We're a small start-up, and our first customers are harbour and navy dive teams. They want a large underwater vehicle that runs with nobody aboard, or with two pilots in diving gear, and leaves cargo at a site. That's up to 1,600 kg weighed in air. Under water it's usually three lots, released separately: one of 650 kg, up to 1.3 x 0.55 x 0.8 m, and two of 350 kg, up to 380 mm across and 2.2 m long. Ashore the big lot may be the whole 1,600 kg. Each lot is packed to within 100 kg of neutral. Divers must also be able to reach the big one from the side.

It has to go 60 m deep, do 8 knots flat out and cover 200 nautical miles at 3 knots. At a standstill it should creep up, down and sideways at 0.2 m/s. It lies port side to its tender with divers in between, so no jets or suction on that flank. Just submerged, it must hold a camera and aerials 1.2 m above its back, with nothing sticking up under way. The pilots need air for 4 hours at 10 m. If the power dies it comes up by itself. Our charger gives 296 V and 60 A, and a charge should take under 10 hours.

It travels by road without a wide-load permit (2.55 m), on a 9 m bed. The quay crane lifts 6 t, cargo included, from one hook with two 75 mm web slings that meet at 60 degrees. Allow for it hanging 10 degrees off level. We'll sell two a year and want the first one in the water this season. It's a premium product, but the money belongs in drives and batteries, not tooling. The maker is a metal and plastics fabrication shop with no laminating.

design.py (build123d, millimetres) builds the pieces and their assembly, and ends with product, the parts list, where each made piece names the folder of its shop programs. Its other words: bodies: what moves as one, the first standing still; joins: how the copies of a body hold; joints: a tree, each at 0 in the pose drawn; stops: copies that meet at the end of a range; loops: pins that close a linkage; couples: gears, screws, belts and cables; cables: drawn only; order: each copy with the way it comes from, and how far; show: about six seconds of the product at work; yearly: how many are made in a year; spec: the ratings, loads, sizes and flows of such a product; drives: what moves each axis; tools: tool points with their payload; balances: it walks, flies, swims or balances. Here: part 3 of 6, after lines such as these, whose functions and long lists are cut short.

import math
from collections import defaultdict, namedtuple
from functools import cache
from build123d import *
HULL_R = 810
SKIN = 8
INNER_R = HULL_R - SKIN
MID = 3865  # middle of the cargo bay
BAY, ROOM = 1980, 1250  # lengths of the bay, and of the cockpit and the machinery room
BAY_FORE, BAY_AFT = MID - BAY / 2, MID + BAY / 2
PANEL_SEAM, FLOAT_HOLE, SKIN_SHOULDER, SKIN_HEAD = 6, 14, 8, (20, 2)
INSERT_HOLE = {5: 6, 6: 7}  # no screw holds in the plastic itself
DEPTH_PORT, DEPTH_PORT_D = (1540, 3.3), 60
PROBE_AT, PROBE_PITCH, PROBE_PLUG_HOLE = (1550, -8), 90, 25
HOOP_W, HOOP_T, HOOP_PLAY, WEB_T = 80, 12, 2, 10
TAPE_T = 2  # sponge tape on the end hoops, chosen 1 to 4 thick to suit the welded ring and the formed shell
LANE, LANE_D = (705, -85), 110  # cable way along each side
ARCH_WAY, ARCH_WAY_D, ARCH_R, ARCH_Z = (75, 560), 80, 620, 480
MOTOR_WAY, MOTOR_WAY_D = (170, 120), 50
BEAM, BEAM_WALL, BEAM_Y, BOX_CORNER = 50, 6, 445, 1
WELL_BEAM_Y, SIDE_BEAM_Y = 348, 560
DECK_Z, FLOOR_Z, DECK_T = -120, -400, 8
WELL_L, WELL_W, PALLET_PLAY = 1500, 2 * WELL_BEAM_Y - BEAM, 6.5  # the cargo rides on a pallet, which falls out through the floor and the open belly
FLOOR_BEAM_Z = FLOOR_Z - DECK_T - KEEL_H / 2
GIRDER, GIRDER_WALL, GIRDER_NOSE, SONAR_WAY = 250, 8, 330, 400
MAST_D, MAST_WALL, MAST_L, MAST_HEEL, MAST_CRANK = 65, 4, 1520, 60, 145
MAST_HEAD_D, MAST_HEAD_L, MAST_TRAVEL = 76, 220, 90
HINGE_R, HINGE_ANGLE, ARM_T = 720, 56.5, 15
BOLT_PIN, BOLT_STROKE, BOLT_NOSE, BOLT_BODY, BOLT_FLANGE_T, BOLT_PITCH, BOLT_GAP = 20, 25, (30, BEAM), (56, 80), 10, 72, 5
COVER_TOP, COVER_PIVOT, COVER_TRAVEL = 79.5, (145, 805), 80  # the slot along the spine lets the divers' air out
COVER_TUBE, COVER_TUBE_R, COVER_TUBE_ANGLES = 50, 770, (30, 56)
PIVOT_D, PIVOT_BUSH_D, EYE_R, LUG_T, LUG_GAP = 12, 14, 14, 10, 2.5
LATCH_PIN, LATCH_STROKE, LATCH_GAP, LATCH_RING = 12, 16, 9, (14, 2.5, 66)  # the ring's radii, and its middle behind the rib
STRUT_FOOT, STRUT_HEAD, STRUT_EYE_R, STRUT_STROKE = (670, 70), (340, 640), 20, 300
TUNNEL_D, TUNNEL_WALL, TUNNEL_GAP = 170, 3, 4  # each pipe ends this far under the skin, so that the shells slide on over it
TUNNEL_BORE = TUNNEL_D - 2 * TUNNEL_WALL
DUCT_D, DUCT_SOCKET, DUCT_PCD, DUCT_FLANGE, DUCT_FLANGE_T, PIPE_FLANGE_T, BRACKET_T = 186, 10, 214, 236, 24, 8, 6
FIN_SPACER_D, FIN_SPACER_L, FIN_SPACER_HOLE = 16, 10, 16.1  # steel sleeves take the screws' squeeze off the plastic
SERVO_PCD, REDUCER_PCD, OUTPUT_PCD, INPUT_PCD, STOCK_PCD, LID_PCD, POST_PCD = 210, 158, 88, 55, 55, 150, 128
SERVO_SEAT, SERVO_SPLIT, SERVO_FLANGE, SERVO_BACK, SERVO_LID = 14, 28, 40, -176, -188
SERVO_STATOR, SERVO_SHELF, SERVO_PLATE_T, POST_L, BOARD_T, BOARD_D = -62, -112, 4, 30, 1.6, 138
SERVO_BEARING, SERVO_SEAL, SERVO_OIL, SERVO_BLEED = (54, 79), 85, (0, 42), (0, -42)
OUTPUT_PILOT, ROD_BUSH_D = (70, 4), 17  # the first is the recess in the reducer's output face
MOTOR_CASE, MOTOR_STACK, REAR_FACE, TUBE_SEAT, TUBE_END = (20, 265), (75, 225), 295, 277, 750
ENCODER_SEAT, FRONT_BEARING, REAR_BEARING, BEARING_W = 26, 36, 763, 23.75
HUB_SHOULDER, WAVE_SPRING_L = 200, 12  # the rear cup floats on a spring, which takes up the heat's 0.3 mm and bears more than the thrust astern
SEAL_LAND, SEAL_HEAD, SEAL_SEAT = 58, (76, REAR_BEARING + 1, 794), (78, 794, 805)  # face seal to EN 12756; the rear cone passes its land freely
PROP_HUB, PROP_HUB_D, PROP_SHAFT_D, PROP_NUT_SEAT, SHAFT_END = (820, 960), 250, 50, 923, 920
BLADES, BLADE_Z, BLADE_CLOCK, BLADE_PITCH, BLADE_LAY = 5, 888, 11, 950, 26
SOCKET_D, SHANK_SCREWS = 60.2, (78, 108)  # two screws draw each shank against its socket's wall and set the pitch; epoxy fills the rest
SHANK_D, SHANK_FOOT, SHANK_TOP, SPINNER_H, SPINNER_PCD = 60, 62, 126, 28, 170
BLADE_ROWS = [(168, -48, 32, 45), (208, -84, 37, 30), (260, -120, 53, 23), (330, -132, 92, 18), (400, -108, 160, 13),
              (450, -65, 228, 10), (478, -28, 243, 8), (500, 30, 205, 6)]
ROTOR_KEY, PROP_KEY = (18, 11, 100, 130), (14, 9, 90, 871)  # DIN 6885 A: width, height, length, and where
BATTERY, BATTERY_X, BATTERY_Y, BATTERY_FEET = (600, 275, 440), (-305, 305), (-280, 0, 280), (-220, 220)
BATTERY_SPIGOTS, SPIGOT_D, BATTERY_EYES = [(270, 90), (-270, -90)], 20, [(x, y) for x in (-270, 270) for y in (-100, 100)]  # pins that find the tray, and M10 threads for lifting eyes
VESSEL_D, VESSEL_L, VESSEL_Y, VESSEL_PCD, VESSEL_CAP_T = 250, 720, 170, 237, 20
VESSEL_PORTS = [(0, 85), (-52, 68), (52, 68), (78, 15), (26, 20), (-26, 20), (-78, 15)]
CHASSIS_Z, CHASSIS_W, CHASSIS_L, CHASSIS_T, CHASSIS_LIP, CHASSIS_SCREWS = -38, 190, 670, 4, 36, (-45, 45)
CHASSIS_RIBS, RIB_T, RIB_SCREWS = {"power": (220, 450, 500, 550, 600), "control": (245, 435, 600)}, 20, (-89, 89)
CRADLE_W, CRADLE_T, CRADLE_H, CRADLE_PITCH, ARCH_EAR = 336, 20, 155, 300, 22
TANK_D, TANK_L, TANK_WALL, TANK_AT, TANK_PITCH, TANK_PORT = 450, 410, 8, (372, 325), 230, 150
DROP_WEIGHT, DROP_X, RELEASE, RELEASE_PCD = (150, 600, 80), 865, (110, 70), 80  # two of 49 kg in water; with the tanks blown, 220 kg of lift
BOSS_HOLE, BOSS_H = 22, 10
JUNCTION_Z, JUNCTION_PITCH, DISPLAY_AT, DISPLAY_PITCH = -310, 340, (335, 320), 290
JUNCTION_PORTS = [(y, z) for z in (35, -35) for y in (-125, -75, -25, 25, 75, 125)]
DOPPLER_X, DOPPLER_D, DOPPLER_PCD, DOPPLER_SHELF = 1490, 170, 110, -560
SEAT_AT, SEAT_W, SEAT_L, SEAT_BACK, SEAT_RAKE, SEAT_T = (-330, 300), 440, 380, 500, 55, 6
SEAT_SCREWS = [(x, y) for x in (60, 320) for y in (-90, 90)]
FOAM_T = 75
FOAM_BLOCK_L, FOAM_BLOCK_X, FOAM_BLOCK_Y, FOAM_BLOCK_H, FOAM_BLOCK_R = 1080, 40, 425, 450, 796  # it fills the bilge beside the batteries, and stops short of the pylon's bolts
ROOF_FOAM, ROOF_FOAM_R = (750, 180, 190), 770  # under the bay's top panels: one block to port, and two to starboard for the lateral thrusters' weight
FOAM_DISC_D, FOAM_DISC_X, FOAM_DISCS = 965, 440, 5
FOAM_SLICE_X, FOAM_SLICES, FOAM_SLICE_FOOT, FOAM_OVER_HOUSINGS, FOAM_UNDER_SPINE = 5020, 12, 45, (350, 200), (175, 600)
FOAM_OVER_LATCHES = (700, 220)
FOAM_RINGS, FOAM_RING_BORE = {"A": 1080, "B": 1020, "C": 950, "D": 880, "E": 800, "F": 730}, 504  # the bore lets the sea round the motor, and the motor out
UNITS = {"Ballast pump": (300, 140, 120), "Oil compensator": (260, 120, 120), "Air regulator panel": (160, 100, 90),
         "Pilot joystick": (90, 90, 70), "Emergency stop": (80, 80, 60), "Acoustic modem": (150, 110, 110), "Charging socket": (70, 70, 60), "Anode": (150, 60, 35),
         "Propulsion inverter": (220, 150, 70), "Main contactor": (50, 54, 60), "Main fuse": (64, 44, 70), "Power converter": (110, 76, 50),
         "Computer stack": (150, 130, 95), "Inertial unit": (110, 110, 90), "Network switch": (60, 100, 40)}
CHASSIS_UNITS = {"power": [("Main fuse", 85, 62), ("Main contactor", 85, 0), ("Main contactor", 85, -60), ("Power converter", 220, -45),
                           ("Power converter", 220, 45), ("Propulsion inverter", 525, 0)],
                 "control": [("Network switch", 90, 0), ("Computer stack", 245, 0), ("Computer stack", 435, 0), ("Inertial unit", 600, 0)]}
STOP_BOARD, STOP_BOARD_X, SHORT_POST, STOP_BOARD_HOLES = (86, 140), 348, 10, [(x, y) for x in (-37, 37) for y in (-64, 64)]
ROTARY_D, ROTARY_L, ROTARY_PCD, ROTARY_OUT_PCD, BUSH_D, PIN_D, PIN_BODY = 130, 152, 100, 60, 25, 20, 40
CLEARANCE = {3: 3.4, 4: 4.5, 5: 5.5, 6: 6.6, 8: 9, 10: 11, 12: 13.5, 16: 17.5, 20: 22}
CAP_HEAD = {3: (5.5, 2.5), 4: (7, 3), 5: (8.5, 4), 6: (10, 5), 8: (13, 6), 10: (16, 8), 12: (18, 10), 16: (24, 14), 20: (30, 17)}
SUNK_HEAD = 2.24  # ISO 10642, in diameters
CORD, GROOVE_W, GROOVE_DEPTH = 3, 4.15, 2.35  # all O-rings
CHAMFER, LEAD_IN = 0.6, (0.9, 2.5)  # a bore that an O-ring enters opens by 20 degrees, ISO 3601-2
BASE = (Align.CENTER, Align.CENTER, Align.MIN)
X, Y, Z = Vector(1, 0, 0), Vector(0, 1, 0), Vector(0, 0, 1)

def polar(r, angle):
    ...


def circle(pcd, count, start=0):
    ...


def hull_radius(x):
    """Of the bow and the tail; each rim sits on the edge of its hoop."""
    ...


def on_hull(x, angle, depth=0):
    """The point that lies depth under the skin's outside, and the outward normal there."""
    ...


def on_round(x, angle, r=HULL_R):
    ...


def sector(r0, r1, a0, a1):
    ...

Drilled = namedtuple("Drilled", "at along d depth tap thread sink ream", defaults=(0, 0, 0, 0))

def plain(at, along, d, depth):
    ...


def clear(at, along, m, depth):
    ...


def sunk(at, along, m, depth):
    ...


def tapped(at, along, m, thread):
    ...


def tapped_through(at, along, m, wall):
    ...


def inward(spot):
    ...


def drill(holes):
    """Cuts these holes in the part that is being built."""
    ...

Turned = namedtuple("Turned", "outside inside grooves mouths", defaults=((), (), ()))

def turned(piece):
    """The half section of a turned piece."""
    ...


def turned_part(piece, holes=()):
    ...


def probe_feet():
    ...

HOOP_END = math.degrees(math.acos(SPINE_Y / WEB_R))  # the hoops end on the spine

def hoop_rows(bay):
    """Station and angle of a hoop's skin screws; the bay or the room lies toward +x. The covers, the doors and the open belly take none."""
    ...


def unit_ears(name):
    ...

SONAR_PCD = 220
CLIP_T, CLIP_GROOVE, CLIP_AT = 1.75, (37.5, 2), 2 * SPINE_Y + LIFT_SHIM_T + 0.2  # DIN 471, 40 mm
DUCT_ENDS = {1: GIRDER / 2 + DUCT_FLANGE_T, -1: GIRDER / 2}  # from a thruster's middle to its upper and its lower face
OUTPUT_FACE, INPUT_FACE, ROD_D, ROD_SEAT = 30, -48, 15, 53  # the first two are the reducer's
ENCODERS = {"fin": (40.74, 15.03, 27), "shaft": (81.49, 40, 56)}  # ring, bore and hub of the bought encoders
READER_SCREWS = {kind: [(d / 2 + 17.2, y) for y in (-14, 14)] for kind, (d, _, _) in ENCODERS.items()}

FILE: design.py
PROPELLER_SHAFT = Turned([(39.96, 7, ENCODER_SEAT), (60.02, ENCODER_SEAT, HUB_SHOULDER), (70, HUB_SHOULDER, REAR_BEARING - BEARING_W), (60.02, REAR_BEARING - BEARING_W, REAR_BEARING),
                          (SEAL_LAND, REAR_BEARING, PROP_HUB[0]), (PROP_SHAFT_D - 0.06, PROP_HUB[0], SHAFT_END)])
KEYS = {60: (ROTOR_KEY, 7, 4.4), PROP_SHAFT_D: (PROP_KEY, 5.5, 3.8)}  # by shaft diameter: the key, and its depth in shaft and hub


def propeller_shaft_holes():
    return [tapped((0, 0, SHAFT_END), -Z, 20, 32)]


def make_propeller_shaft():
    with BuildPart() as shaft:
        revolve(turned(PROPELLER_SHAFT), Axis.Z)
        for d, ((width, _, length, z), depth, _) in KEYS.items():
            with BuildSketch(Plane((d / 2 - depth, 0, z), Z, X)):
                SlotOverall(length, width)
            extrude(amount=depth, mode=Mode.SUBTRACT)
        drill(propeller_shaft_holes())
    return shaft.part


def keyway(d, z0, z1):
    """Cuts the keyway of a hub on a shaft of that diameter."""
    (width, *_), _, depth = KEYS[d]
    with Locations((0, 0, z0)):
        Box(d / 2 + depth, width, z1 - z0, align=(Align.MIN, Align.CENTER, Align.MIN), mode=Mode.SUBTRACT)


HUB_START = FRONT_BEARING + BEARING_W
ROTOR_HUB = Turned([(76, HUB_START, 72), (279.95, 72, MOTOR_STACK[1] + 2), (292, MOTOR_STACK[1] + 2, 233)], [(60.08, HUB_START, HUB_SHOULDER), (220, HUB_SHOULDER, 233)])


def rotor_hub_holes():
    return [plain((*p, HUB_SHOULDER), -Z, 50, HUB_SHOULDER - 55) for p in circle(160, 6, 30)]  # they lighten it, and let the oil round


def make_rotor_hub():
    with BuildPart() as hub:
        revolve(turned(ROTOR_HUB), Axis.Z)
        keyway(60, HUB_START, HUB_SHOULDER)
        drill(rotor_hub_holes())
    return hub.part


# ======== Propeller

PROPELLER_HUB = Turned([(PROP_HUB_D, *PROP_HUB)], [(PROP_SHAFT_D, PROP_HUB[0], PROP_NUT_SEAT), (90, PROP_NUT_SEAT, PROP_HUB[1])])
BLADE_ANGLES = [90 + BLADE_CLOCK + 360 * k / BLADES for k in range(BLADES)]


def propeller_hub_holes():
    return [*[sunk((*polar(r, a), PROP_HUB[1]), -Z, 12, PROP_HUB[1] - BLADE_Z) for a in BLADE_ANGLES for r in SHANK_SCREWS],
            *[tapped((*p, PROP_HUB[1]), -Z, 6, 16) for p in circle(SPINNER_PCD, BLADES, BLADE_ANGLES[0] + 180)]]


def make_propeller_hub():
    with BuildPart() as hub:
        revolve(turned(PROPELLER_HUB), Axis.Z)
        keyway(PROP_SHAFT_D, PROP_HUB[0], PROP_NUT_SEAT)
        for a in BLADE_ANGLES:
            with Locations(Plane((*polar(SHANK_FOOT - 1, a), BLADE_Z), z_dir=(*polar(1, a), 0))):
                Cylinder(SOCKET_D / 2, PROP_HUB_D / 2, align=BASE, mode=Mode.SUBTRACT)
        drill(propeller_hub_holes())
    return hub.part


BLADE_EDGE = 0.25  # back and face lean in from the edge by this slope
BLADE_LIE = Rot(-BLADE_LAY, 0, 0)  # from the propeller's axes to the blade's, in which it lies as flat as it can


def on_helix(radial, across):
    return (BLADE_LIE * Pos(radial, across, BLADE_PITCH * math.atan2(across, radial) / math.tau)).position


def blade_holes():
    along = (BLADE_LIE * Pos(0, 0, -1)).position
    return [tapped(X * r - along * SHANK_D / 2, along, 12, 32) for r in SHANK_SCREWS]


def blade_section(x, leading, trailing, thickness, twisted=True):
    """An oval laid along the helix, with its back and its face as two curves."""
    sides, lean = [], BLADE_EDGE if twisted else BLADE_EDGE / 20
    for way in (1, -1):
        turns = [math.pi * k / 8 for k in range(9)]
        across = [(leading + trailing + way * (trailing - leading) * math.cos(t)) / 2 for t in turns]
        points = [(on_helix(x, y) if twisted else Vector(x, y, 0)) + Z * way * thickness / 2 * math.sin(t) for y, t in zip(across, turns)]
        sides.append(Edge.make_spline(points, [(Z * end - Y * lean) * way * thickness * math.pi / 16 for end in (1, -1)], parameters=list(range(9)), scale=False))
    return Face(Wire(sides))


@cache
def blade_body():
    """Right-handed and skewed; the shank lies along x."""
    r = SHANK_D / 2 - 0.05
    with BuildPart() as blade:
        loft([*[blade_section(x, -r, r, 2 * r, False) for x in (SHANK_TOP, SHANK_TOP + 4)], *[blade_section(*row) for row in BLADE_ROWS]])
        with BuildSketch(Plane.YZ.offset(SHANK_FOOT)):
            Circle(SHANK_D / 2)
        extrude(amount=SHANK_TOP - SHANK_FOOT)
    return blade.part


def make_propeller_blade():
    with BuildPart() as blade:
        add(blade_body())
        drill(blade_holes())
    return blade.part


PROPELLER_WASHER = Turned([(85, PROP_NUT_SEAT, PROP_NUT_SEAT + 12)], [(CLEARANCE[20], PROP_NUT_SEAT, PROP_NUT_SEAT + 12)])


def make_propeller_washer():
    return turned_part(PROPELLER_WASHER)


SPINNER_RIM = 6


def spinner_holes():
    return [sunk((*p, SPINNER_H), -Z, 6, SPINNER_H + 4) for p in circle(SPINNER_PCD, BLADES, BLADE_ANGLES[0] + 180)]


def make_spinner():
    with BuildPart() as spinner:
        Cylinder(PROP_HUB_D / 2, SPINNER_H, align=BASE)
        chamfer(spinner.edges().filter_by(GeomType.CIRCLE).sort_by(Axis.Z)[0], CHAMFER)
        fillet(spinner.edges().filter_by(GeomType.CIRCLE).sort_by(Axis.Z)[-1], SPINNER_H - SPINNER_RIM)
        drill(spinner_holes())
    return spinner.part


# ======== Pressure housings, cradles, tanks, foam and seats

VESSEL_BORE, VESSEL_INSIDE = 224, 220
HOUSING_TUBE = Turned([(VESSEL_D, 0, VESSEL_L)], [(VESSEL_BORE, 0, 22), (VESSEL_INSIDE, 22, VESSEL_L - 22), (VESSEL_BORE, VESSEL_L - 22, VESSEL_L)], mouths=(0, VESSEL_L))


def housing_tube_holes():
    return [tapped((*p, z), way, 6, 14) for z, way in ((0, Z), (VESSEL_L, -Z)) for p in circle(VESSEL_PCD, 6)]


def make_housing_tube():
    return turned_part(HOUSING_TUBE, housing_tube_holes())


CAP_SPIGOT = 19
HOUSING_CAP = Turned([(VESSEL_D, -VESSEL_CAP_T, 0), (VESSEL_BORE - 0.1, 0, CAP_SPIGOT)], (), [(VESSEL_BORE - 0.1, 4), (VESSEL_BORE - 0.1, 11)])
CHASSIS_SCREW_Z = CHASSIS_Z + 18
# The threads of a cap's connectors, port by port, and whether it carries the chassis. M24 is for the two banks, the main motor and the stern's feed
CAPS = {"Chassis cap": ([16] * 7, True), "Power cap": ([16] * 5 + [24] * 2, True), "Connector cap": ([24, 16, 24, 16], False), "Blank cap": ([], False)}
HOUSING_CAPS = {"power": ("Power cap", "Connector cap"), "control": ("Chassis cap", "Blank cap")}  # fore and aft
CONNECTORS = {16: "connector", 24: "power connector"}


def housing_cap_holes(ports, chassis):
    return [*[clear((*p, -VESSEL_CAP_T), Z, 6, VESSEL_CAP_T + 2) for p in circle(VESSEL_PCD, 6)],
            *[tapped_through((*p, -VESSEL_CAP_T), Z, m, VESSEL_CAP_T + CAP_SPIGOT) for p, m in zip(VESSEL_PORTS, ports)],
            *[tapped((x, CHASSIS_SCREW_Z, CAP_SPIGOT), -Z, 6, 14) for x in CHASSIS_SCREWS * chassis]]


def make_power_cap():
    return turned_part(HOUSING_CAP, housing_cap_holes(*CAPS["Power cap"]))


def make_chassis_cap():
    return turned_part(HOUSING_CAP, housing_cap_holes(*CAPS["Chassis cap"]))


def make_connector_cap():
    return turned_part(HOUSING_CAP, housing_cap_holes(*CAPS["Connector cap"]))


def make_blank_cap():
    return turned_part(HOUSING_CAP, housing_cap_holes(*CAPS["Blank cap"]))


def chassis_holes(kind):
    units = [tapped_through((x + ear, y, 0), -Z, 4, CHASSIS_T) for name, x, y in CHASSIS_UNITS[kind] for ear in unit_ears(name)]
    posts = [tapped_through((STOP_BOARD_X + x, y, 0), -Z, 3, CHASSIS_T) for x, y in STOP_BOARD_HOLES if kind == "power"]
    ribs = [clear((x, y, 0), -Z, 5, CHASSIS_T + 3) for x in CHASSIS_RIBS[kind] for y in RIB_SCREWS]
    return units + posts + ribs + [clear((0, y, CHASSIS_SCREW_Z - CHASSIS_Z), X, 6, CHASSIS_T + 3) for y in CHASSIS_SCREWS]


def bent_strip(corners, thickness, radius):
    """The section of a sheet with one bend, from the three corners of its outside; the inside lies to the left."""
    with BuildSketch(Plane.XZ) as section:
        with BuildLine():
            outside = FilletPolyline(*corners, radius=radius + thickness)
            offset(outside, thickness, side=Side.LEFT)
        make_face()
    return section.sketch


def chassis(kind):
    with BuildPart() as tray:
        extrude(bent_strip([(0, CHASSIS_LIP - CHASSIS_T), (0, -CHASSIS_T), (CHASSIS_L, -CHASSIS_T)], CHASSIS_T, CHASSIS_T), CHASSIS_W / 2, both=True)
        drill(chassis_holes(kind))
    return tray.part


def make_power_chassis():
    return chassis("power")


def make_control_chassis():
    return chassis("control")


def chassis_rib_holes():
    return [tapped((x, CHASSIS_Z - CHASSIS_T, 0), -Y, 5, 10) for x in RIB_SCREWS]


def make_chassis_rib():
    """Bedded in thermal paste, it carries the chassis on the housing's bore and leads its heat to the sea."""
    with BuildPart() as rib:
        with BuildSketch():
            Circle(VESSEL_INSIDE / 2 - 0.5)
            with Locations((0, CHASSIS_Z - CHASSIS_T)):
                Rectangle(VESSEL_D, VESSEL_D, align=(Align.CENTER, Align.MAX), mode=Mode.INTERSECT)
        extrude(amount=RIB_T / 2, both=True)
        drill(chassis_rib_holes())
    return rib.part


def make_stop_board():
    with BuildPart() as board:
        with BuildSketch():
            Rectangle(*STOP_BOARD)
            with Locations(*STOP_BOARD_HOLES):
                Circle(1.6, mode=Mode.SUBTRACT)
        extrude(amount=BOARD_T)
    return board.part


def cradle_holes():
    return [tapped((side * CRADLE_PITCH / 2, -1, 0), -Y, 10, 24) for side in (-1, 1)]


def make_cradle():
    with BuildPart() as cradle:
        with BuildSketch():
            with Locations((0, -CRADLE_H)):
                Rectangle(CRADLE_W, CRADLE_H - 1, align=(Align.CENTER, Align.MIN))
            Circle(VESSEL_D / 2, mode=Mode.SUBTRACT)
        extrude(amount=CRADLE_T / 2, both=True)
        drill(cradle_holes())
    return cradle.part


def clamp_arch_holes():
    return [clear((side * CRADLE_PITCH / 2, 1, 0), Y, 10, ARCH_EAR + 4) for side in (-1, 1)]


def make_clamp_arch():
    with BuildPart() as arch:
        with BuildSketch():
            Circle(VESSEL_D / 2 + 14)
            split(bisect_by=Plane((0, 1, 0), z_dir=Y))
            with Locations((0, 1)):
                Rectangle(CRADLE_W, ARCH_EAR, align=(Align.CENTER, Align.MIN))
            Circle(VESSEL_D / 2, mode=Mode.SUBTRACT)
        extrude(amount=CRADLE_T / 2, both=True)
        drill(clamp_arch_holes())
    return arch.part


RIVET_NUT = (11, 16, 1.5, 24)  # body, flange, its thickness, length


def make_tank_shell():
    with BuildPart() as shell:
        with BuildSketch():
            Circle(TANK_D / 2)
            Circle(TANK_D / 2 - TANK_WALL, mode=Mode.SUBTRACT)
        extrude(amount=TANK_L)
    return shell.part


def tank_back_holes():
    """For the rivet nuts."""
    return [plain((x * TANK_PITCH / 2, y * TANK_PITCH / 2, 0), Z, RIVET_NUT[0], TANK_WALL + 6) for x in (-1, 1) for y in (-1, 1)]


def tank_front_holes():
    """For the bosses of the air valve above and of the pump's hose below."""
    return [plain((0, y, TANK_L), -Z, BOSS_HOLE, TANK_WALL + 9) for y in (TANK_PORT, -TANK_PORT)]


def tank_end(z, holes):
    """The pipe's bore centres it for welding."""
    with BuildPart() as end:
        with BuildSketch(Plane.XY.offset(z)):
            Circle(TANK_D / 2 - TANK_WALL - 0.2)
        extrude(amount=TANK_WALL)
        drill(holes)
    return end.part


def make_tank_back():
    return tank_end(0, tank_back_holes())


def make_tank_front():
    return tank_end(TANK_L - TANK_WALL, tank_front_holes())


def make_foam_slice():
    """Bonded to the two tubes of a machinery cover, so that the foam swings up with it and the skin stays free. That cover is opened ashore only."""
    with BuildPart() as piece:
        with BuildSketch():
            Circle(INNER_R - 2)
            with Locations((5, FOAM_SLICE_FOOT)):
                Rectangle(HULL_R, HULL_R, align=Align.MIN, mode=Mode.INTERSECT)
            with Locations(FOAM_OVER_HOUSINGS):
                RectangleRounded(HULL_R, HULL_R, 15, align=Align.MAX, mode=Mode.SUBTRACT)
            with Locations(FOAM_UNDER_SPINE):
                RectangleRounded(HULL_R, HULL_R, 15, align=(Align.MAX, Align.MIN), mode=Mode.SUBTRACT)
            with Locations(FOAM_OVER_LATCHES):
                RectangleRounded(HULL_R, HULL_R, 15, align=(Align.MIN, Align.MAX), mode=Mode.SUBTRACT)
            with Locations(*[Pos(polar(COVER_TUBE_R, a)) * Rot(0, 0, sum(COVER_TUBE_ANGLES) / 2) for a in COVER_TUBE_ANGLES]):
                SlotCenterPoint((COVER_TUBE, 0), (0, 0), COVER_TUBE + 0.3, mode=Mode.SUBTRACT)
        extrude(amount=FOAM_T / 2, both=True)
    return piece.part


def make_foam_ring(size):
    with BuildPart() as ring:
        with BuildSketch():
            Circle(FOAM_RINGS[size] / 2)
            Circle(FOAM_RING_BORE / 2, mode=Mode.SUBTRACT)
        extrude(amount=FOAM_T)
    return ring.part


def foam_block_section():
    """Under a deck beam, with three bevels along the skin."""
    top = DECK_Z - DECK_T - BEAM
    low, high = (math.degrees(math.asin(z / FOAM_BLOCK_R)) for z in (top - FOAM_BLOCK_H, top))
    return [(FOAM_BLOCK_Y, top), (FOAM_BLOCK_Y, top - FOAM_BLOCK_H), *[polar(FOAM_BLOCK_R, low + (high - low) * k / 3) for k in range(4)]]


def make_foam_block():
    with BuildPart() as block:
        with BuildSketch(Plane.YZ):
            Polygon(*foam_block_section(), align=None)
        extrude(amount=FOAM_BLOCK_L / 2, both=True)
    return block.part


def make_roof_foam():
    with BuildPart() as block:
        Box(*ROOF_FOAM)
    return block.part


FOAM_PLAY = 21  # round the girder, so that a disc passes the sonar's plate


def make_foam_disc():
    with BuildPart() as disc:
        with BuildSketch():
            Circle(FOAM_DISC_D / 2)
            RectangleRounded(GIRDER + 2 * FOAM_PLAY, GIRDER + 2 * FOAM_PLAY, 12, mode=Mode.SUBTRACT)
        extrude(amount=FOAM_T)
    return disc.part


def seat_holes():
    return [clear((*p, SEAT_T), -Z, 6, SEAT_T + 3) for p in SEAT_SCREWS]


def make_seat():
    top = (SEAT_L + polar(SEAT_BACK, SEAT_RAKE)[0], polar(SEAT_BACK, SEAT_RAKE)[1])
    with BuildPart() as seat:
        extrude(bent_strip([(0, 0), (SEAT_L, 0), top], SEAT_T, 2 * SEAT_T), SEAT_W / 2, both=True)
        drill(seat_holes())
    return seat.part


# ======== Standard parts and bought units

def rounds(steps, bore=0, holes=()):
    """A round bought part, from steps of (diameter, from, to)."""
    with BuildPart() as part:
        for d, z0, z1 in steps:
            with Locations((0, 0, z0)):
                Cylinder(d / 2, z1 - z0, align=BASE)
        if bore:
            Hole(bore / 2)
        if holes:
            drill(holes)
    return part.part


def bought_thread(at, along, m, length):
    return Drilled(Vector(at), Vector(along), m, length, m, length)


def make_cap_screw(m, length):
    head, key = CAP_HEAD[m]
    with BuildPart() as screw:
        Cylinder(head / 2, m, align=BASE)
        Cylinder(m / 2, length, align=(Align.CENTER, Align.CENTER, Align.MAX))
        with BuildSketch(Plane.XY.offset(m)):
            RegularPolygon(key / 2, 6, major_radius=False)
        extrude(amount=-0.55 * m, mode=Mode.SUBTRACT)
    return screw.part


def make_sunk_screw(m, length):
    head = SUNK_HEAD * m
    with BuildPart() as screw:
        Cone(m / 2, head / 2, (head - m) / 2, align=(Align.CENTER, Align.CENTER, Align.MAX))
        Cylinder(m / 2, length, align=(Align.CENTER, Align.CENTER, Align.MAX))
        with BuildSketch():
            RegularPolygon(0.31 * m, 6, major_radius=False)
        extrude(amount=-0.4 * m, mode=Mode.SUBTRACT)
    return screw.part


def make_button_screw():
    with BuildPart() as screw:
        Cone(4.75, 2.2, 2.75, align=BASE)
        Cylinder(2.5, 8, align=(Align.CENTER, Align.CENTER, Align.MAX))
        with BuildSketch(Plane.XY.offset(2.75)):
            RegularPolygon(1.5, 6, major_radius=False)
        extrude(amount=-1.6, mode=Mode.SUBTRACT)
    return screw.part


def shoulder_screw(head, shoulder, stud, key):
    """Each a diameter and a length; the shoulder stands on z = 0."""
    with BuildPart() as screw:
        add(rounds([(stud[0], -stud[1], 0), (shoulder[0], 0, shoulder[1]), (head[0], shoulder[1], shoulder[1] + head[1])]))
        chamfer(screw.edges().sort_by(Axis.Z)[-1], 1)
        with BuildSketch(Plane.XY.offset(shoulder[1] + head[1])):
            RegularPolygon(key / 2, 6, major_radius=False)
        extrude(amount=-key, mode=Mode.SUBTRACT)
    return screw.part


SKIN_STUD, PIVOT_STUD = (6, 10), (10, 16)
SKIN_SCREW_LENGTHS = {"Skin screw": SKIN, "Long skin screw": SKIN + TAPE_T}
FORK_SLOT, PRONG_T = ARM_T + 1, 9
PIVOT_SCREW_LENGTHS = {"Cover pin": ARM_T + 2 * (LUG_GAP + LUG_T), "Strut pin": FORK_SLOT + PRONG_T}


def make_skin_screw(name):
    return shoulder_screw(SKIN_HEAD, (SKIN_SHOULDER, SKIN_SCREW_LENGTHS[name]), SKIN_STUD, 4)


def make_pivot_screw(name):
    return shoulder_screw((18, 9), (PIVOT_D - 0.03, PIVOT_SCREW_LENGTHS[name]), PIVOT_STUD, 6)

def make_lock_nut():
    with BuildPart() as nut:
        with BuildSketch():
            RegularPolygon(8, 6, major_radius=False)
        extrude(amount=8.4)
        Cylinder(7.5, 11.4, align=BASE)
        Hole(5)
    return nut.part


def make_sleeve(outside, bore, length):
    return rounds([(outside, 0, length)], bore)


def make_hoop_tape():
    with BuildPart() as tape:
        extrude(Plane.YZ * sector(INNER_R - TAPE_T, INNER_R, -180 - HOOP_END, HOOP_END), HOOP_W / 2, both=True)
        drill([plain(*inward(on_round(*spot, INNER_R)), SKIN_SHOULDER + 1, TAPE_T + 1) for spot in hoop_rows(False)])
    return tape.part


LATCH_CASE_L = 45


def make_latch_case():
    """Its thread points to -z, through the rib."""
    with BuildPart() as case:
        with BuildSketch():
            RegularPolygon(13.5, 6, major_radius=False)
        extrude(amount=10)
        add(rounds([(20, -ARM_T, LATCH_CASE_L)]))
        Hole(LATCH_PIN / 2 + 0.05)
    return case.part


def make_latch_bolt():
    """Its bevel looks along -x, the way that the cover shuts."""
    tip, (ring, wire, middle) = -ARM_T - LATCH_STROKE, LATCH_RING
    with BuildPart() as bolt:
        add(rounds([(LATCH_PIN, tip, middle - ring)]))
        split(bisect_by=Plane((LATCH_PIN / 2 - 2, 0, tip), z_dir=(1, 0, 1)))
        with Locations((0, 0, middle)):
            Torus(ring, wire, rotation=(0, 90, 0))
    return bolt.part


STRUT_SHUT = math.dist(STRUT_FOOT, STRUT_HEAD)
STRUT_OPEN = (Vector(COVER_PIVOT) + (Vector(STRUT_HEAD) - Vector(COVER_PIVOT)).rotate(Axis.Z, COVER_TRAVEL) - Vector(STRUT_FOOT)).length
FORK_L, STRUT_TUBE, STRUT_ROD, STRUT_PISTON = 40, (28, STRUT_STROKE + 71), 14, (22, 12)
STRUT_ROD_L = round(STRUT_SHUT) - 2 * FORK_L - 10


def fork_holes():
    return [bought_thread((0, 0, -FORK_SLOT / 2), -Z, PIVOT_STUD[0], PRONG_T)]


def strut_end(*steps):
    """A gas spring's rod or tube along x, from the pin of its fork; the pin goes in from +z. steps: diameter, start, length, and whether it is added or cut."""
    with BuildPart() as end:
        with BuildSketch():
            with Locations((FORK_L, 0)):
                Rectangle(FORK_L, 24, align=(Align.MAX, Align.CENTER))
            Circle(12)
        extrude(amount=FORK_SLOT / 2 + PRONG_T, both=True)
        Box(2 * (FORK_L - 12), 24, FORK_SLOT, mode=Mode.SUBTRACT)
        Cylinder(PIVOT_D / 2, FORK_SLOT + PRONG_T, align=BASE, mode=Mode.SUBTRACT)
        for d, start, length, mode in steps:
            with BuildSketch(Plane.YZ.offset(FORK_L + start)):
                Circle(d / 2)
            extrude(amount=length, mode=mode)
        drill(fork_holes())
    return end.part


def make_strut_tube():
    """The piston ends its stroke on the rod's guide."""
    (d, length), floor, guide = STRUT_TUBE, 6, STRUT_OPEN - 2 * FORK_L - STRUT_ROD_L + STRUT_PISTON[1]
    return strut_end((d, 0, length, Mode.ADD), (STRUT_PISTON[0] + 0.2, floor, guide - floor, Mode.SUBTRACT), (STRUT_ROD + 0.2, floor, length, Mode.SUBTRACT))


def make_strut_rod():
    return strut_end((STRUT_ROD, 0, STRUT_ROD_L, Mode.ADD), (STRUT_PISTON[0], STRUT_ROD_L - STRUT_PISTON[1], STRUT_PISTON[1], Mode.ADD))


def bolt_screws():
    return [((u * BOLT_PITCH / 2, 0, -BOLT_FLANGE_T), Z) for u in (-1, 1)]


def make_bolt_case():
    """Its flange sits on z = 0, and it shoots toward +z."""
    with BuildPart() as case:
        with BuildSketch():
            RectangleRounded(BOLT_PITCH + 18, BOLT_BODY[0], 10)
        extrude(amount=-BOLT_FLANGE_T)
        add(rounds([(BOLT_BODY[0], -BOLT_BODY[1], 0), (BOLT_NOSE[0], 0, BOLT_NOSE[1])]))
        with Locations((0, 0, -BOLT_STROKE - 0.2)):
            Cylinder(BOLT_PIN / 2 + 0.05, BOLT_NOSE[1] + 2 * BOLT_STROKE, align=BASE, mode=Mode.SUBTRACT)
        drill([clear(*seat, 6, BOLT_FLANGE_T) for seat in bolt_screws()])
    return case.part


def make_bolt_pin():
    with BuildPart() as pin:
        Cylinder(BOLT_PIN / 2, BOLT_NOSE[1] + BOLT_STROKE, align=BASE)
        chamfer(pin.edges().sort_by(Axis.Z)[-1], 3)
    return pin.part


def release_holes():
    return [bought_thread((*p, 0), -Z, 6, 12) for p in circle(RELEASE_PCD, 4, 45)]


def make_weight_release():
    return rounds([(RELEASE[0], -RELEASE[1], 0)], holes=release_holes())


def make_needle_ring(inner):
    """NKI 75/25; the needles go with the outer ring."""
    z0, z1 = SERVO_BEARING
    return turned_part(Turned([(85, z0, z1)], [(75, z0, z1)]) if inner else Turned([(105, z0, z1)], [(85.04, z0, z1)]))


def make_seal_head():
    d, z0, z1 = SEAL_HEAD
    face = z1 - 0.02
    return turned_part(Turned([(d - 4, z0, z1 - 10), (d, z1 - 10, z1 - 3), (d - 7, z1 - 3, face)], [(SEAL_LAND - 0.04, z0, face)]))


def make_seal_seat():
    d, z0, z1 = SEAL_SEAT
    return turned_part(Turned([(d + 0.04, z0, z1)], [(SEAL_LAND + 2, z0, z1)]))


def make_eye_bolt():
    with BuildPart() as eye:
        add(rounds([(8, -13, 0), (20, 0, 6)]))
        with Locations((0, 0, 18)):
            Torus(14, 4, rotation=(90, 0, 0))
    return eye.part


def make_o_ring(bore):
    with BuildPart() as ring:
        Torus((bore + CORD) / 2, CORD / 2)
    return ring.part


def make_shaft_seal(d, outside, width):
    r, h = d / 2, (outside - d) / 2
    case = [(0.93, 0), (1, 0.1), (1, 0.9), (0.93, 1), (0.76, 1), (0.72, 0.95), (0.72, 0.28)]
    lip = [(0.3, 0.28), (0.25, 0.42), (0.36, 0.6), (0.36, 0.88), (0.23, 0.95), (0, 0.72), (0.205, 0.28), (0.22, 0)]
    with BuildPart() as seal:
        with BuildSketch(Plane.XZ):
            Polygon(*[(r + a * h, b * width) for a, b in case], *[(r + a * width, b * width) for a, b in lip], align=None)
        revolve(axis=Axis.Z)
    return seal.part


def make_bearing_cup():
    """ISO 355, 30212: 60 x 110 x 23.75"""
    with BuildPart() as cup:
        Cylinder(55, 19, align=BASE)
        chamfer(cup.edges().filter_by(GeomType.CIRCLE).sort_by(Axis.Z)[0], 1.5)
        Cone(45.42, 50.49, 19, align=BASE, mode=Mode.SUBTRACT)
    return cup.part


def make_bearing_cone():
    with BuildPart() as cone:
        with BuildSketch(Plane.XZ):
            Polygon((30, 1.75), (36.5, 1.75), (36.5, 4.6), (35.1, 4.6), (38.1, 19.6), (42.2, 19.6), (42.2, BEARING_W), (31.5, BEARING_W), (30, 22.25), align=None)
        revolve(axis=Axis.Z)
        with Locations(*[Rot(0, 0, 360 * k / 19) * Pos(42.5, 0, 12.1) * Rot(0, 13.13, 0) for k in range(19)]):
            Cone(5.66, 6.13, 15)
    return cone.part


def make_key(width, height, length, _):
    with BuildPart() as key:
        with BuildSketch():
            SlotOverall(length, width)
        extrude(amount=height)
    return key.part


def make_circlip():
    with BuildPart() as clip:
        with BuildSketch():
            add(sector(CLIP_GROOVE[0] / 2, CLIP_GROOVE[0] / 2 + 4.4, 12, 348))
        extrude(amount=CLIP_T)
    return clip.part


def make_reducer_housing():
    with BuildPart() as case:
        add(rounds([(140, -40, 29), (175, 0, SERVO_SEAT)], 55.9, [clear((*p, SERVO_SEAT), -Z, 6, SERVO_SEAT) for p in circle(REDUCER_PCD, 12)]))
        with Locations((0, 0, 2)):
            Cylinder(59.45, 30, align=BASE, mode=Mode.SUBTRACT)
    return case.part


def reducer_output_holes():
    return [bought_thread((*p, OUTPUT_FACE), -Z, 6, 9) for p in circle(OUTPUT_PCD, 12)]


def make_reducer_output():
    return rounds([(118, 2.3, OUTPUT_FACE)], 55.9, [plain((0, 0, OUTPUT_FACE), -Z, *OUTPUT_PILOT), *reducer_output_holes()])


def reducer_input_holes():
    return [bought_thread((*p, INPUT_FACE), Z, 4, 4.5) for p in circle(INPUT_PCD, 6)]


def make_reducer_input():
    return turned_part(Turned([(64, INPUT_FACE, -40.4), (55, -40.4, 31)], [(46, INPUT_FACE, 31)]), reducer_input_holes())


# Frameless motors: outside, stator bore, air gap, rotor bore, stack, end winding, its outside, slots, poles
MOTORS = {"fin": (115, 87, 0.6, 72, 25, 6.5, 109.4, 24, 28), "main": (400, 326, 1.5, 280, MOTOR_STACK[1] - MOTOR_STACK[0], 20, 380, 48, 40)}


def make_stator(kind):
    outside, bore, _, _, stack, _, _, slots, _ = MOTORS[kind]
    with BuildPart() as stator:
        revolve(turned(Turned([(outside, 0, stack)], [(bore, 0, stack)])), Axis.Z)
        with PolarLocations(bore / 2, slots):
            Box(bore / 36, bore / 72, stack, align=BASE, mode=Mode.SUBTRACT)
    return stator.part


def make_windings(kind):
    _, bore, _, _, stack, tall, outside, slots, _ = MOTORS[kind]
    with BuildPart() as windings:
        add(rounds([(outside, -tall, 0), (outside, stack, stack + tall)], 1.035 * bore))
        with Locations((0, 0, -tall), (0, 0, stack + tall)):
            with PolarLocations((outside + bore) / 4, slots):
                Box(outside - bore, outside / 90, 1.5 * tall, mode=Mode.SUBTRACT)
    return windings.part


def make_magnet_rotor(kind):
    _, stator_bore, gap, bore, stack, _, _, _, poles = MOTORS[kind]
    with BuildPart() as rotor:
        revolve(turned(Turned([(stator_bore - 2 * gap, -2, stack + 2)], [(bore, -2, stack + 2)])), Axis.Z)
        with Locations((0, 0, stack / 2)):
            with PolarLocations(stator_bore / 2 - gap, poles):
                Box((stator_bore - bore) / 2, bore / 140, stack + 4, mode=Mode.SUBTRACT)
    return rotor.part


def make_encoder_ring(kind):
    d, bore, hub = ENCODERS[kind]
    return turned_part(Turned([(d, 0, 10), (hub, 10, 18)], [(bore, 0, 18)]))


def make_encoder_reader(kind):
    with BuildPart() as reader:
        with Locations((ENCODERS[kind][0] / 2 + 0.2, 0, 0)):
            Box(25, 35, 10, align=(Align.MIN, Align.CENTER, Align.MIN))
        fillet(reader.edges().filter_by(Axis.Z), 1.5)
        with Locations(*[(*p, 10) for p in READER_SCREWS[kind]]):
            CounterBoreHole(1.7, 2.9, 3)
    return reader.part


def post_holes(length):
    return [bought_thread((0, 0, length), -Z, 3, 6)]


def make_post(length):
    with BuildPart() as post:
        with BuildSketch():
            RegularPolygon(2.75, 6, major_radius=False)
        extrude(amount=length)
        Cylinder(1.5, 8 if length == POST_L else 6, align=(Align.CENTER, Align.CENTER, Align.MAX))
        drill(post_holes(length))
    return post.part


FITTINGS = {"connector": (16, 12, 24, 22, 48), "power connector": (24, 20, 36, 34, 60), "oil fitting": (10, 10, 15, 8, 28), "hose fitting": (16, 16, 24, 22, 38),
            "oil plug": (10, 10, 15, 13, 12), "valve": (16, 16, 24, 44, 70)}  # thread and its length, hexagon, body and height


def make_fitting(kind):
    m, thread, hexagon, body, height = FITTINGS[kind]
    with BuildPart() as fitting:
        add(rounds([(m, -thread, 0), (body, 10, height)]))
        with BuildSketch():
            RegularPolygon(hexagon / 2, 6, major_radius=False)
        extrude(amount=10)
    return fitting.part


def make_fin_spacer():
    return rounds([(FIN_SPACER_D, 0, FIN_SPACER_L)], 8.4)


def make_insert(m, length):
    return rounds([(INSERT_HOLE[m], -length, 0)], m)


LOCK_WASHER_T = 3


def make_lock_washer():
    return rounds([(30.7, 0, LOCK_WASHER_T)], 21.4)


GROMMETS = {"Lane grommet": LANE_D, "Arch grommet": ARCH_WAY_D, "Motor grommet": MOTOR_WAY_D}


def make_grommet(hole):
    return rounds([(hole + 3, -WEB_T / 2 - 2, -WEB_T / 2), (hole, -WEB_T / 2, WEB_T / 2), (hole + 3, WEB_T / 2, WEB_T / 2 + 2)], hole - 5)


def tank_boss_holes():
    return [bought_thread((0, 0, BOSS_H), -Z, 16, BOSS_H + TANK_WALL)]


def make_tank_boss():
    return rounds([(BOSS_HOLE - 0.1, -TANK_WALL, 0), (44, 0, BOSS_H)], holes=tank_boss_holes())


def rivet_nut_holes():
    return [bought_thread((0, 0, -RIVET_NUT[2]), Z, 8, 18)]


def make_rivet_nut():
    body, flange, thickness, length = RIVET_NUT
    return rounds([(flange, -thickness, 0), (body, 0, length)], holes=rivet_nut_holes())


def rotary_case_holes():
    return [bought_thread((*p, 0), Z, 8, 16) for p in circle(ROTARY_PCD, 4, 45)]


def make_rotary_case():
    with BuildPart() as case:
        add(rounds([(ROTARY_D, 0, 20), (ROTARY_D - 8, 20, 105), (ROTARY_D, 105, ROTARY_L - 16)], holes=rotary_case_holes()))
        with Locations((0, 0, ROTARY_L - 46)):
            Cylinder(25.1, 30, align=BASE, mode=Mode.SUBTRACT)
        with Locations(Plane((0, 0, 60), z_dir=-X)):
            Cylinder(11, ROTARY_D / 2 + 20, align=BASE)  # its plug
        with Locations(Plane((0, 0, 25), z_dir=-X)):
            Cylinder(9, ROTARY_D / 2 + 20, align=BASE)  # the knob that frees the brake by hand
    return case.part


def rotary_output_holes():
    return [bought_thread((*p, ROTARY_L), -Z, 8, 14) for p in circle(ROTARY_OUT_PCD, 4, 45)]


def make_rotary_output():
    return rounds([(50, ROTARY_L - 45.8, ROTARY_L - 15.5), (80, ROTARY_L - 15.5, ROTARY_L), (BUSH_D - 0.05, ROTARY_L, ROTARY_L + 4)], holes=rotary_output_holes())


THRUSTER_PLUG = (0, 150, (GIRDER + DUCT_FLANGE_T) / 2)  # its tip


def duct_screws(z):
    return [((*p, z), -Z) for p in circle(DUCT_PCD, 4, 45)]


def make_thruster_duct():
    """From its middle, with the motor in a pod on three struts, and a socket for a pipe in each face."""
    with BuildPart() as duct:
        add(rounds([(DUCT_D, -DUCT_ENDS[-1], GIRDER / 2), (DUCT_FLANGE, GIRDER / 2, DUCT_ENDS[1])], TUNNEL_BORE, [clear(*seat, 8, DUCT_FLANGE_T) for seat in duct_screws(DUCT_ENDS[1])]))
        with Locations(*[(0, 0, up * face) for up, face in DUCT_ENDS.items()]):
            Cylinder(TUNNEL_D / 2 + 1, 2 * DUCT_SOCKET, mode=Mode.SUBTRACT)
        with Locations((0, 0, -10)):
            Cylinder(32, 100, align=BASE)
            Cylinder(8.05, 30, align=BASE, mode=Mode.SUBTRACT)
        with Locations((0, 0, 90)):
            Cone(32, 10, 25, align=BASE)
        with Locations((0, 0, 30)):
            with PolarLocations(56, 3):
                Box(54, 8, 50, align=BASE)
        with Locations(Plane(THRUSTER_PLUG, z_dir=-Y)):
            Cylinder(10, THRUSTER_PLUG[1] - DUCT_D / 2, align=BASE)
    return duct.part


def make_thruster_rotor():
    with BuildPart() as rotor:
        with Locations(*[Rot(0, 0, 90 * k) * Pos(50, 0, -33) * Rot(28, 0, 0) for k in range(4)]):
            Box(60, 56, 4)
        with Locations((0, 0, -60)):
            Cylinder(TUNNEL_D / 2 - TUNNEL_WALL - 2, 60, align=BASE, mode=Mode.INTERSECT)
        add(rounds([(60, -55, -10.2), (16, -10.2, 19.8)]))
        with Locations((0, 0, -75)):
            Cone(10, 30, 20, align=BASE)
    return rotor.part


def battery_holes():
    return [bought_thread((x, 0, 0), Z, 12, 22) for x in BATTERY_FEET] + [bought_thread((*p, BATTERY[2]), -Z, 10, 20) for p in BATTERY_EYES]


BATTERY_PLUG = (200, 60, 22)  # from the middle, and over the lid


def make_battery():
    """An oil-filled box of cell bricks, with its bladder at one end and its board under the lid."""
    length, width, height = BATTERY
    with BuildPart() as battery:
        with BuildSketch():
            RectangleRounded(length, width - 6, 12)
        extrude(amount=height - 15)
        with BuildSketch(Plane.XY.offset(height - 15)):
            RectangleRounded(length, width, 15)
        extrude(amount=15)
        with Locations((length / 2, 0, height / 2)):
            Cylinder(70, 10, rotation=(0, 90, 0), mode=Mode.SUBTRACT)
        with Locations(*[(side * BATTERY_PLUG[0], side * BATTERY_PLUG[1], height) for side in (-1, 1)]):
            Box(50, 44, 2 * BATTERY_PLUG[2], align=BASE)
        with Locations(*BATTERY_SPIGOTS):
            Cylinder(SPIGOT_D / 2, 3, align=(Align.CENTER, Align.CENTER, Align.MAX))
            with Locations((0, 0, -3)):
                Cone(SPIGOT_D / 2 - 6, SPIGOT_D / 2, 6, align=(Align.CENTER, Align.CENTER, Align.MAX))
        drill(battery_holes())
    return battery.part


AIR_L, AIR_VALVE = 760, 60


def make_air_cylinder():
    with BuildPart() as cylinder:
        Cylinder(VESSEL_D / 2, AIR_L)
        fillet(cylinder.edges().filter_by(GeomType.CIRCLE), 95)
        with Locations((0, 0, AIR_L / 2)):
            Cylinder(18, AIR_VALVE, align=BASE)
    return cylinder.part


def unit_screw(name):
    return 4 if any(name == unit for units in CHASSIS_UNITS.values() for unit, _, _ in units) else 6


EAR_T = 5


def make_unit(name):
    length, width, height = UNITS[name]
    with BuildPart() as unit:
        with BuildSketch():
            RectangleRounded(length + 32, min(width - 4, 60), 5)
        extrude(amount=EAR_T)
        if name in ("Oil compensator", "Ballast pump"):
            with Locations((0, 0, height / 2 + 1)):
                Cylinder(height / 2 - 1, length, rotation=(0, 90, 0))
        elif name in ("Main contactor", "Acoustic modem", "Inertial unit", "Charging socket"):
            Cylinder(min(length, width) / 2, height, align=BASE)
        else:
            with BuildSketch():
                RectangleRounded(length, width, 6)
            extrude(amount=height)
        with Locations((0, 0, height)):
            if name == "Pilot joystick":
                Cylinder(16, 130, align=BASE)
            if name == "Emergency stop":
                Cylinder(20, 25, align=BASE)
            if name in ("Computer stack", "Power converter", "Propulsion inverter"):
                with GridLocations(0, 12, 1, int(width / 12) - 1):
                    Box(length, 6, 16, mode=Mode.SUBTRACT)  # cooling ribs
        drill([clear((x, 0, EAR_T), -Z, unit_screw(name), EAR_T) for x in unit_ears(name)])
    return unit.part


JUNCTION_DEPTH, JUNCTION_PLUG = 80, 105


def make_junction_box():
    with BuildPart() as box:
        with BuildSketch():
            RectangleRounded(310, 140, 12)
        extrude(amount=JUNCTION_DEPTH)
        Box(JUNCTION_PITCH + 26, 50, 10, align=BASE)
        with Locations(*JUNCTION_PORTS):
            Cylinder(12, JUNCTION_PLUG, align=BASE)
        drill([clear((side * JUNCTION_PITCH / 2, 0, 10), -Z, 8, 10) for side in (-1, 1)])
    return box.part


DISPLAY_FOOT = 16


def make_display():
    with BuildPart() as display:
        with BuildSketch(Plane.XY.offset(DISPLAY_FOOT - 4)):
            RectangleRounded(270, 210, 12)
        extrude(amount=55)
        with Locations((0, 0, DISPLAY_FOOT + 51)):
            Box(230, 170, 6, mode=Mode.SUBTRACT)
        with GridLocations(DISPLAY_PITCH - 10, 0, 2, 1):
            Box(40, 50, DISPLAY_FOOT, align=BASE)
        drill([clear((side * DISPLAY_PITCH / 2, 0, DISPLAY_FOOT), -Z, 8, DISPLAY_FOOT) for side in (-1, 1)])
    return display.part


def make_sonar():
    return rounds([(250, 0, 14), (180, 14, 170), (200, 170, 285), (22, -30, 0)], holes=[clear((*p, 14), -Z, 8, 14) for p in circle(SONAR_PCD, 4, 45)])


def doppler_holes():
    return [bought_thread((*p, 0), -Z, 8, 18) for p in circle(DOPPLER_PCD, 4, 45)]


def make_doppler_log():
    with BuildPart() as log:
        add(rounds([(DOPPLER_D - 20, -150, 0), (DOPPLER_D, -220, -150), (22, 0, 35)], holes=doppler_holes()))
        with Locations(*[Rot(0, 0, 90 * k) * Pos(45, 0, -220) * Rot(0, -12, 0) for k in range(4)]):
            Cylinder(28, 14, mode=Mode.SUBTRACT)  # four beams
    return log.part


def make_depth_sensor():
    with BuildPart() as sensor:
        add(rounds([(DEPTH_PORT_D - 0.3, -SKIN - 6, 0), (32, -70, -SKIN - 6)]))
        Hole(14, 6)
    return sensor.part


PROBE_FOOT_T = 2


def make_speed_probe():
    """From the hull's axis: a foot that fits the skin, a stalk, and a tube that points forward."""
    x = PROBE_AT[0]
    with BuildPart() as probe:
        with BuildSketch():
            Polygon(*[(u, hull_radius(x + u) + t) for u, t in ((-22, 0.05), (22, 0.05), (22, PROBE_FOOT_T), (-22, PROBE_FOOT_T))], align=None)
        revolve(axis=Axis.X)
        Box(50, HULL_R + 10, PROBE_PITCH + 50, align=(Align.CENTER, Align.MIN, Align.CENTER), mode=Mode.INTERSECT)
        with Locations((0, HULL_R, 0)):
            Box(36, 50, 22, align=(Align.CENTER, Align.MIN, Align.CENTER))
        with Locations((-90, HULL_R + 45, 0)):
            Cylinder(13, 230, rotation=(0, 90, 0))
        drill([clear(seat - X * x, -out, 5, PROBE_FOOT_T + 1) for seat, out in (on_hull(x, a - PROBE_AT[1], -PROBE_FOOT_T) for _, a in probe_feet())])
    return probe.part


def make_mast_plug():
    """Its ribs grip the tube's heel; the cable and the sea pass through its bore."""
    return rounds([(MAST_D, -2, 0), (MAST_D - 2 * MAST_WALL + 0.8, 0, 15)], 20)


def make_mast_head(camera):
    with BuildPart() as head:
        add(rounds([(MAST_D - 2 * MAST_WALL - 0.3, -50, 0), (MAST_HEAD_D, 0, MAST_HEAD_L)]))
        fillet(head.edges().sort_by(Axis.Z)[-1], 30)
        if camera:
            with Locations(Plane((0, MAST_HEAD_D / 2, MAST_HEAD_L - 70), z_dir=Y)):
                Hole(20, 8)
    return head.part


# ======== Where every copy sits, what holds it, and how it goes in

PLACES, BODIES, JOINS, JOINTS, DRIVES, COUPLES, LOOPS, STOPS = defaultdict(list), defaultdict(list, hull=[]), [], [], [], [], [], []
FASTENERS = {}  # name: its size as sold. Every screw goes in with medium threadlocker, which also seals it from the aluminium
AFLOAT = Pos(0, 0, HULL_R + SKIN_HEAD[1])
SAME, ABOUT, FLIP = Pos(0, 0, 0), Rot(0, 0, 180), Rot(180, 0, 0)
TURN = Pos(2 * MID, 0, 0) * ABOUT  # the midbody is the same end for end
FORE_ROOM, AFT_ROOM = BAY_FORE - ROOM / 2, BAY_AFT + ROOM / 2
ACROSS = Plane.YZ.location  # a plate square to the hull's axis
WELL_BEAM, WELL_TIE = Pos(MID, WELL_BEAM_Y, FLOOR_BEAM_Z), Pos(MID + (WELL_L + BEAM) / 2, 0, FLOOR_Z - DECK_T - BEAM / 2) * Rot(0, 0, -90)


def frame(origin, x_dir, z_dir):
    return Plane(origin, x_dir, z_dir).location


def way(place, direction):
    return (place * Pos(direction)).position - place.position


def afloat(place, point=(0, 0, 0)):
    return [round(c, 3) for c in (AFLOAT * place * Pos(point)).position]


def listed(vector):
    return [round(c, 6) for c in vector]


def put(name, place, body="hull", **joins):
    """Sets a copy down; each of joins names the copies that it is glued, welded or pressed to."""
    PLACES[name].append(AFLOAT * place)
    copy = f"{name}-{len(PLACES[name])}"
    BODIES[body].append(copy)
    for kind, others in joins.items():
        JOINS.extend([copy, other, kind] for other in ([others] if isinstance(others, str) else others))
    return copy


def step(copies, moves):
    """moves: one vector or several, from the copies' place outward."""
    if isinstance(moves, Vector):
        return {"put": copies, "from": listed(moves.normalized()), "travel": round(moves.length)}
    return {"put": copies, "path": [listed(move) for move in moves]} if moves else {"put": copies}


def fit(steps, name, place, moves=None, body="hull", **joins):
    copy = put(name, place, body, **joins)
    steps.append(step([copy], moves))
    return copy


def fit_group(steps, name, group, moves, **words):
    steps += [{"group": name, "steps": group}, step(["@" + name], moves) | words]


def screw_in(steps, name, place, seats, travel, body="hull", then=()):
    """seats: where each head lies and the way in, in the frame of place; then: the rest of their way out. Those that go in alike are one step."""
    rows = defaultdict(list)
    for at, along, *_ in seats:
        out = -way(place, along)
        rows[tuple(listed(out))].append(put(name, place * Plane(at, z_dir=-Vector(along)).location, body))
    steps += [step(copies, [Vector(out) * travel, *then] if then else Vector(out) * travel) for out, copies in rows.items()]
    return [copy for copies in rows.values() for copy in copies]


def screws(steps, kind, m, length, place, seats, body="hull", travel=0, then=()):
    name = f"{kind} screw M{m}x{length}"
    FASTENERS[name] = {"Cap": "ISO4762", "Countersunk": "ISO10642", "Button": "ISO7380"}[kind] + f" M{m}x{length}"
    return screw_in(steps, name, place, seats, travel or length + 5, body, then)


def fittings(steps, kind, place, seats):
    return screw_in(steps, kind.capitalize(), place, seats, FITTINGS[kind][1] + 5)


def sized(holes, m, thread=False):
    """Of these holes, those that clear a screw of that size, or those tapped for it."""
    return [h for h in holes if (h.tap == m if thread else h.d == CLEARANCE[m] and not h.tap)]


def o_ring(bore):
    name = f"O-ring {bore}x{CORD}"
    FASTENERS[name] = f"ORING {bore}x{CORD}"
    return name


def o_rings(steps, piece, place, side):
    for d, z in piece.grooves:
        fit(steps, o_ring(round(d - 2 * GROOVE_DEPTH)), place * Pos(0, 0, z + GROOVE_W / 2), way(place, Z * side * 40))


def joint(kind, name, on, place, axis, travel, words):
    JOINTS.append({"name": name, "type": kind, "on": on, "moves": name, "at": afloat(place), "axis": listed(way(place, axis)), **({"range": travel} if travel else {}), **words})


def hinge(name, on, place, axis, travel=None, **words):
    joint("hinge", name, on, place, axis, travel, words)


def slide(name, on, place, axis, travel, **words):
    joint("slide", name, on, place, axis, travel, words)


def drive(name, fixed, moving, rated, peak, speed, brake=False):
    DRIVES.append({"joint": name, "by": [fixed, moving], "rated": rated, "peak": peak, "speed": speed, "brake": brake})


def bolt_down(steps, name, place, moves=None):
    """One of the bought units that stand on two ears."""
    unit = fit(steps, name, place, moves or way(place, Z * 30))
    screws(steps, "Cap", unit_screw(name), 2 * unit_screw(name), place, [((x, 0, EAR_T), -Z) for x in unit_ears(name)])
    return unit
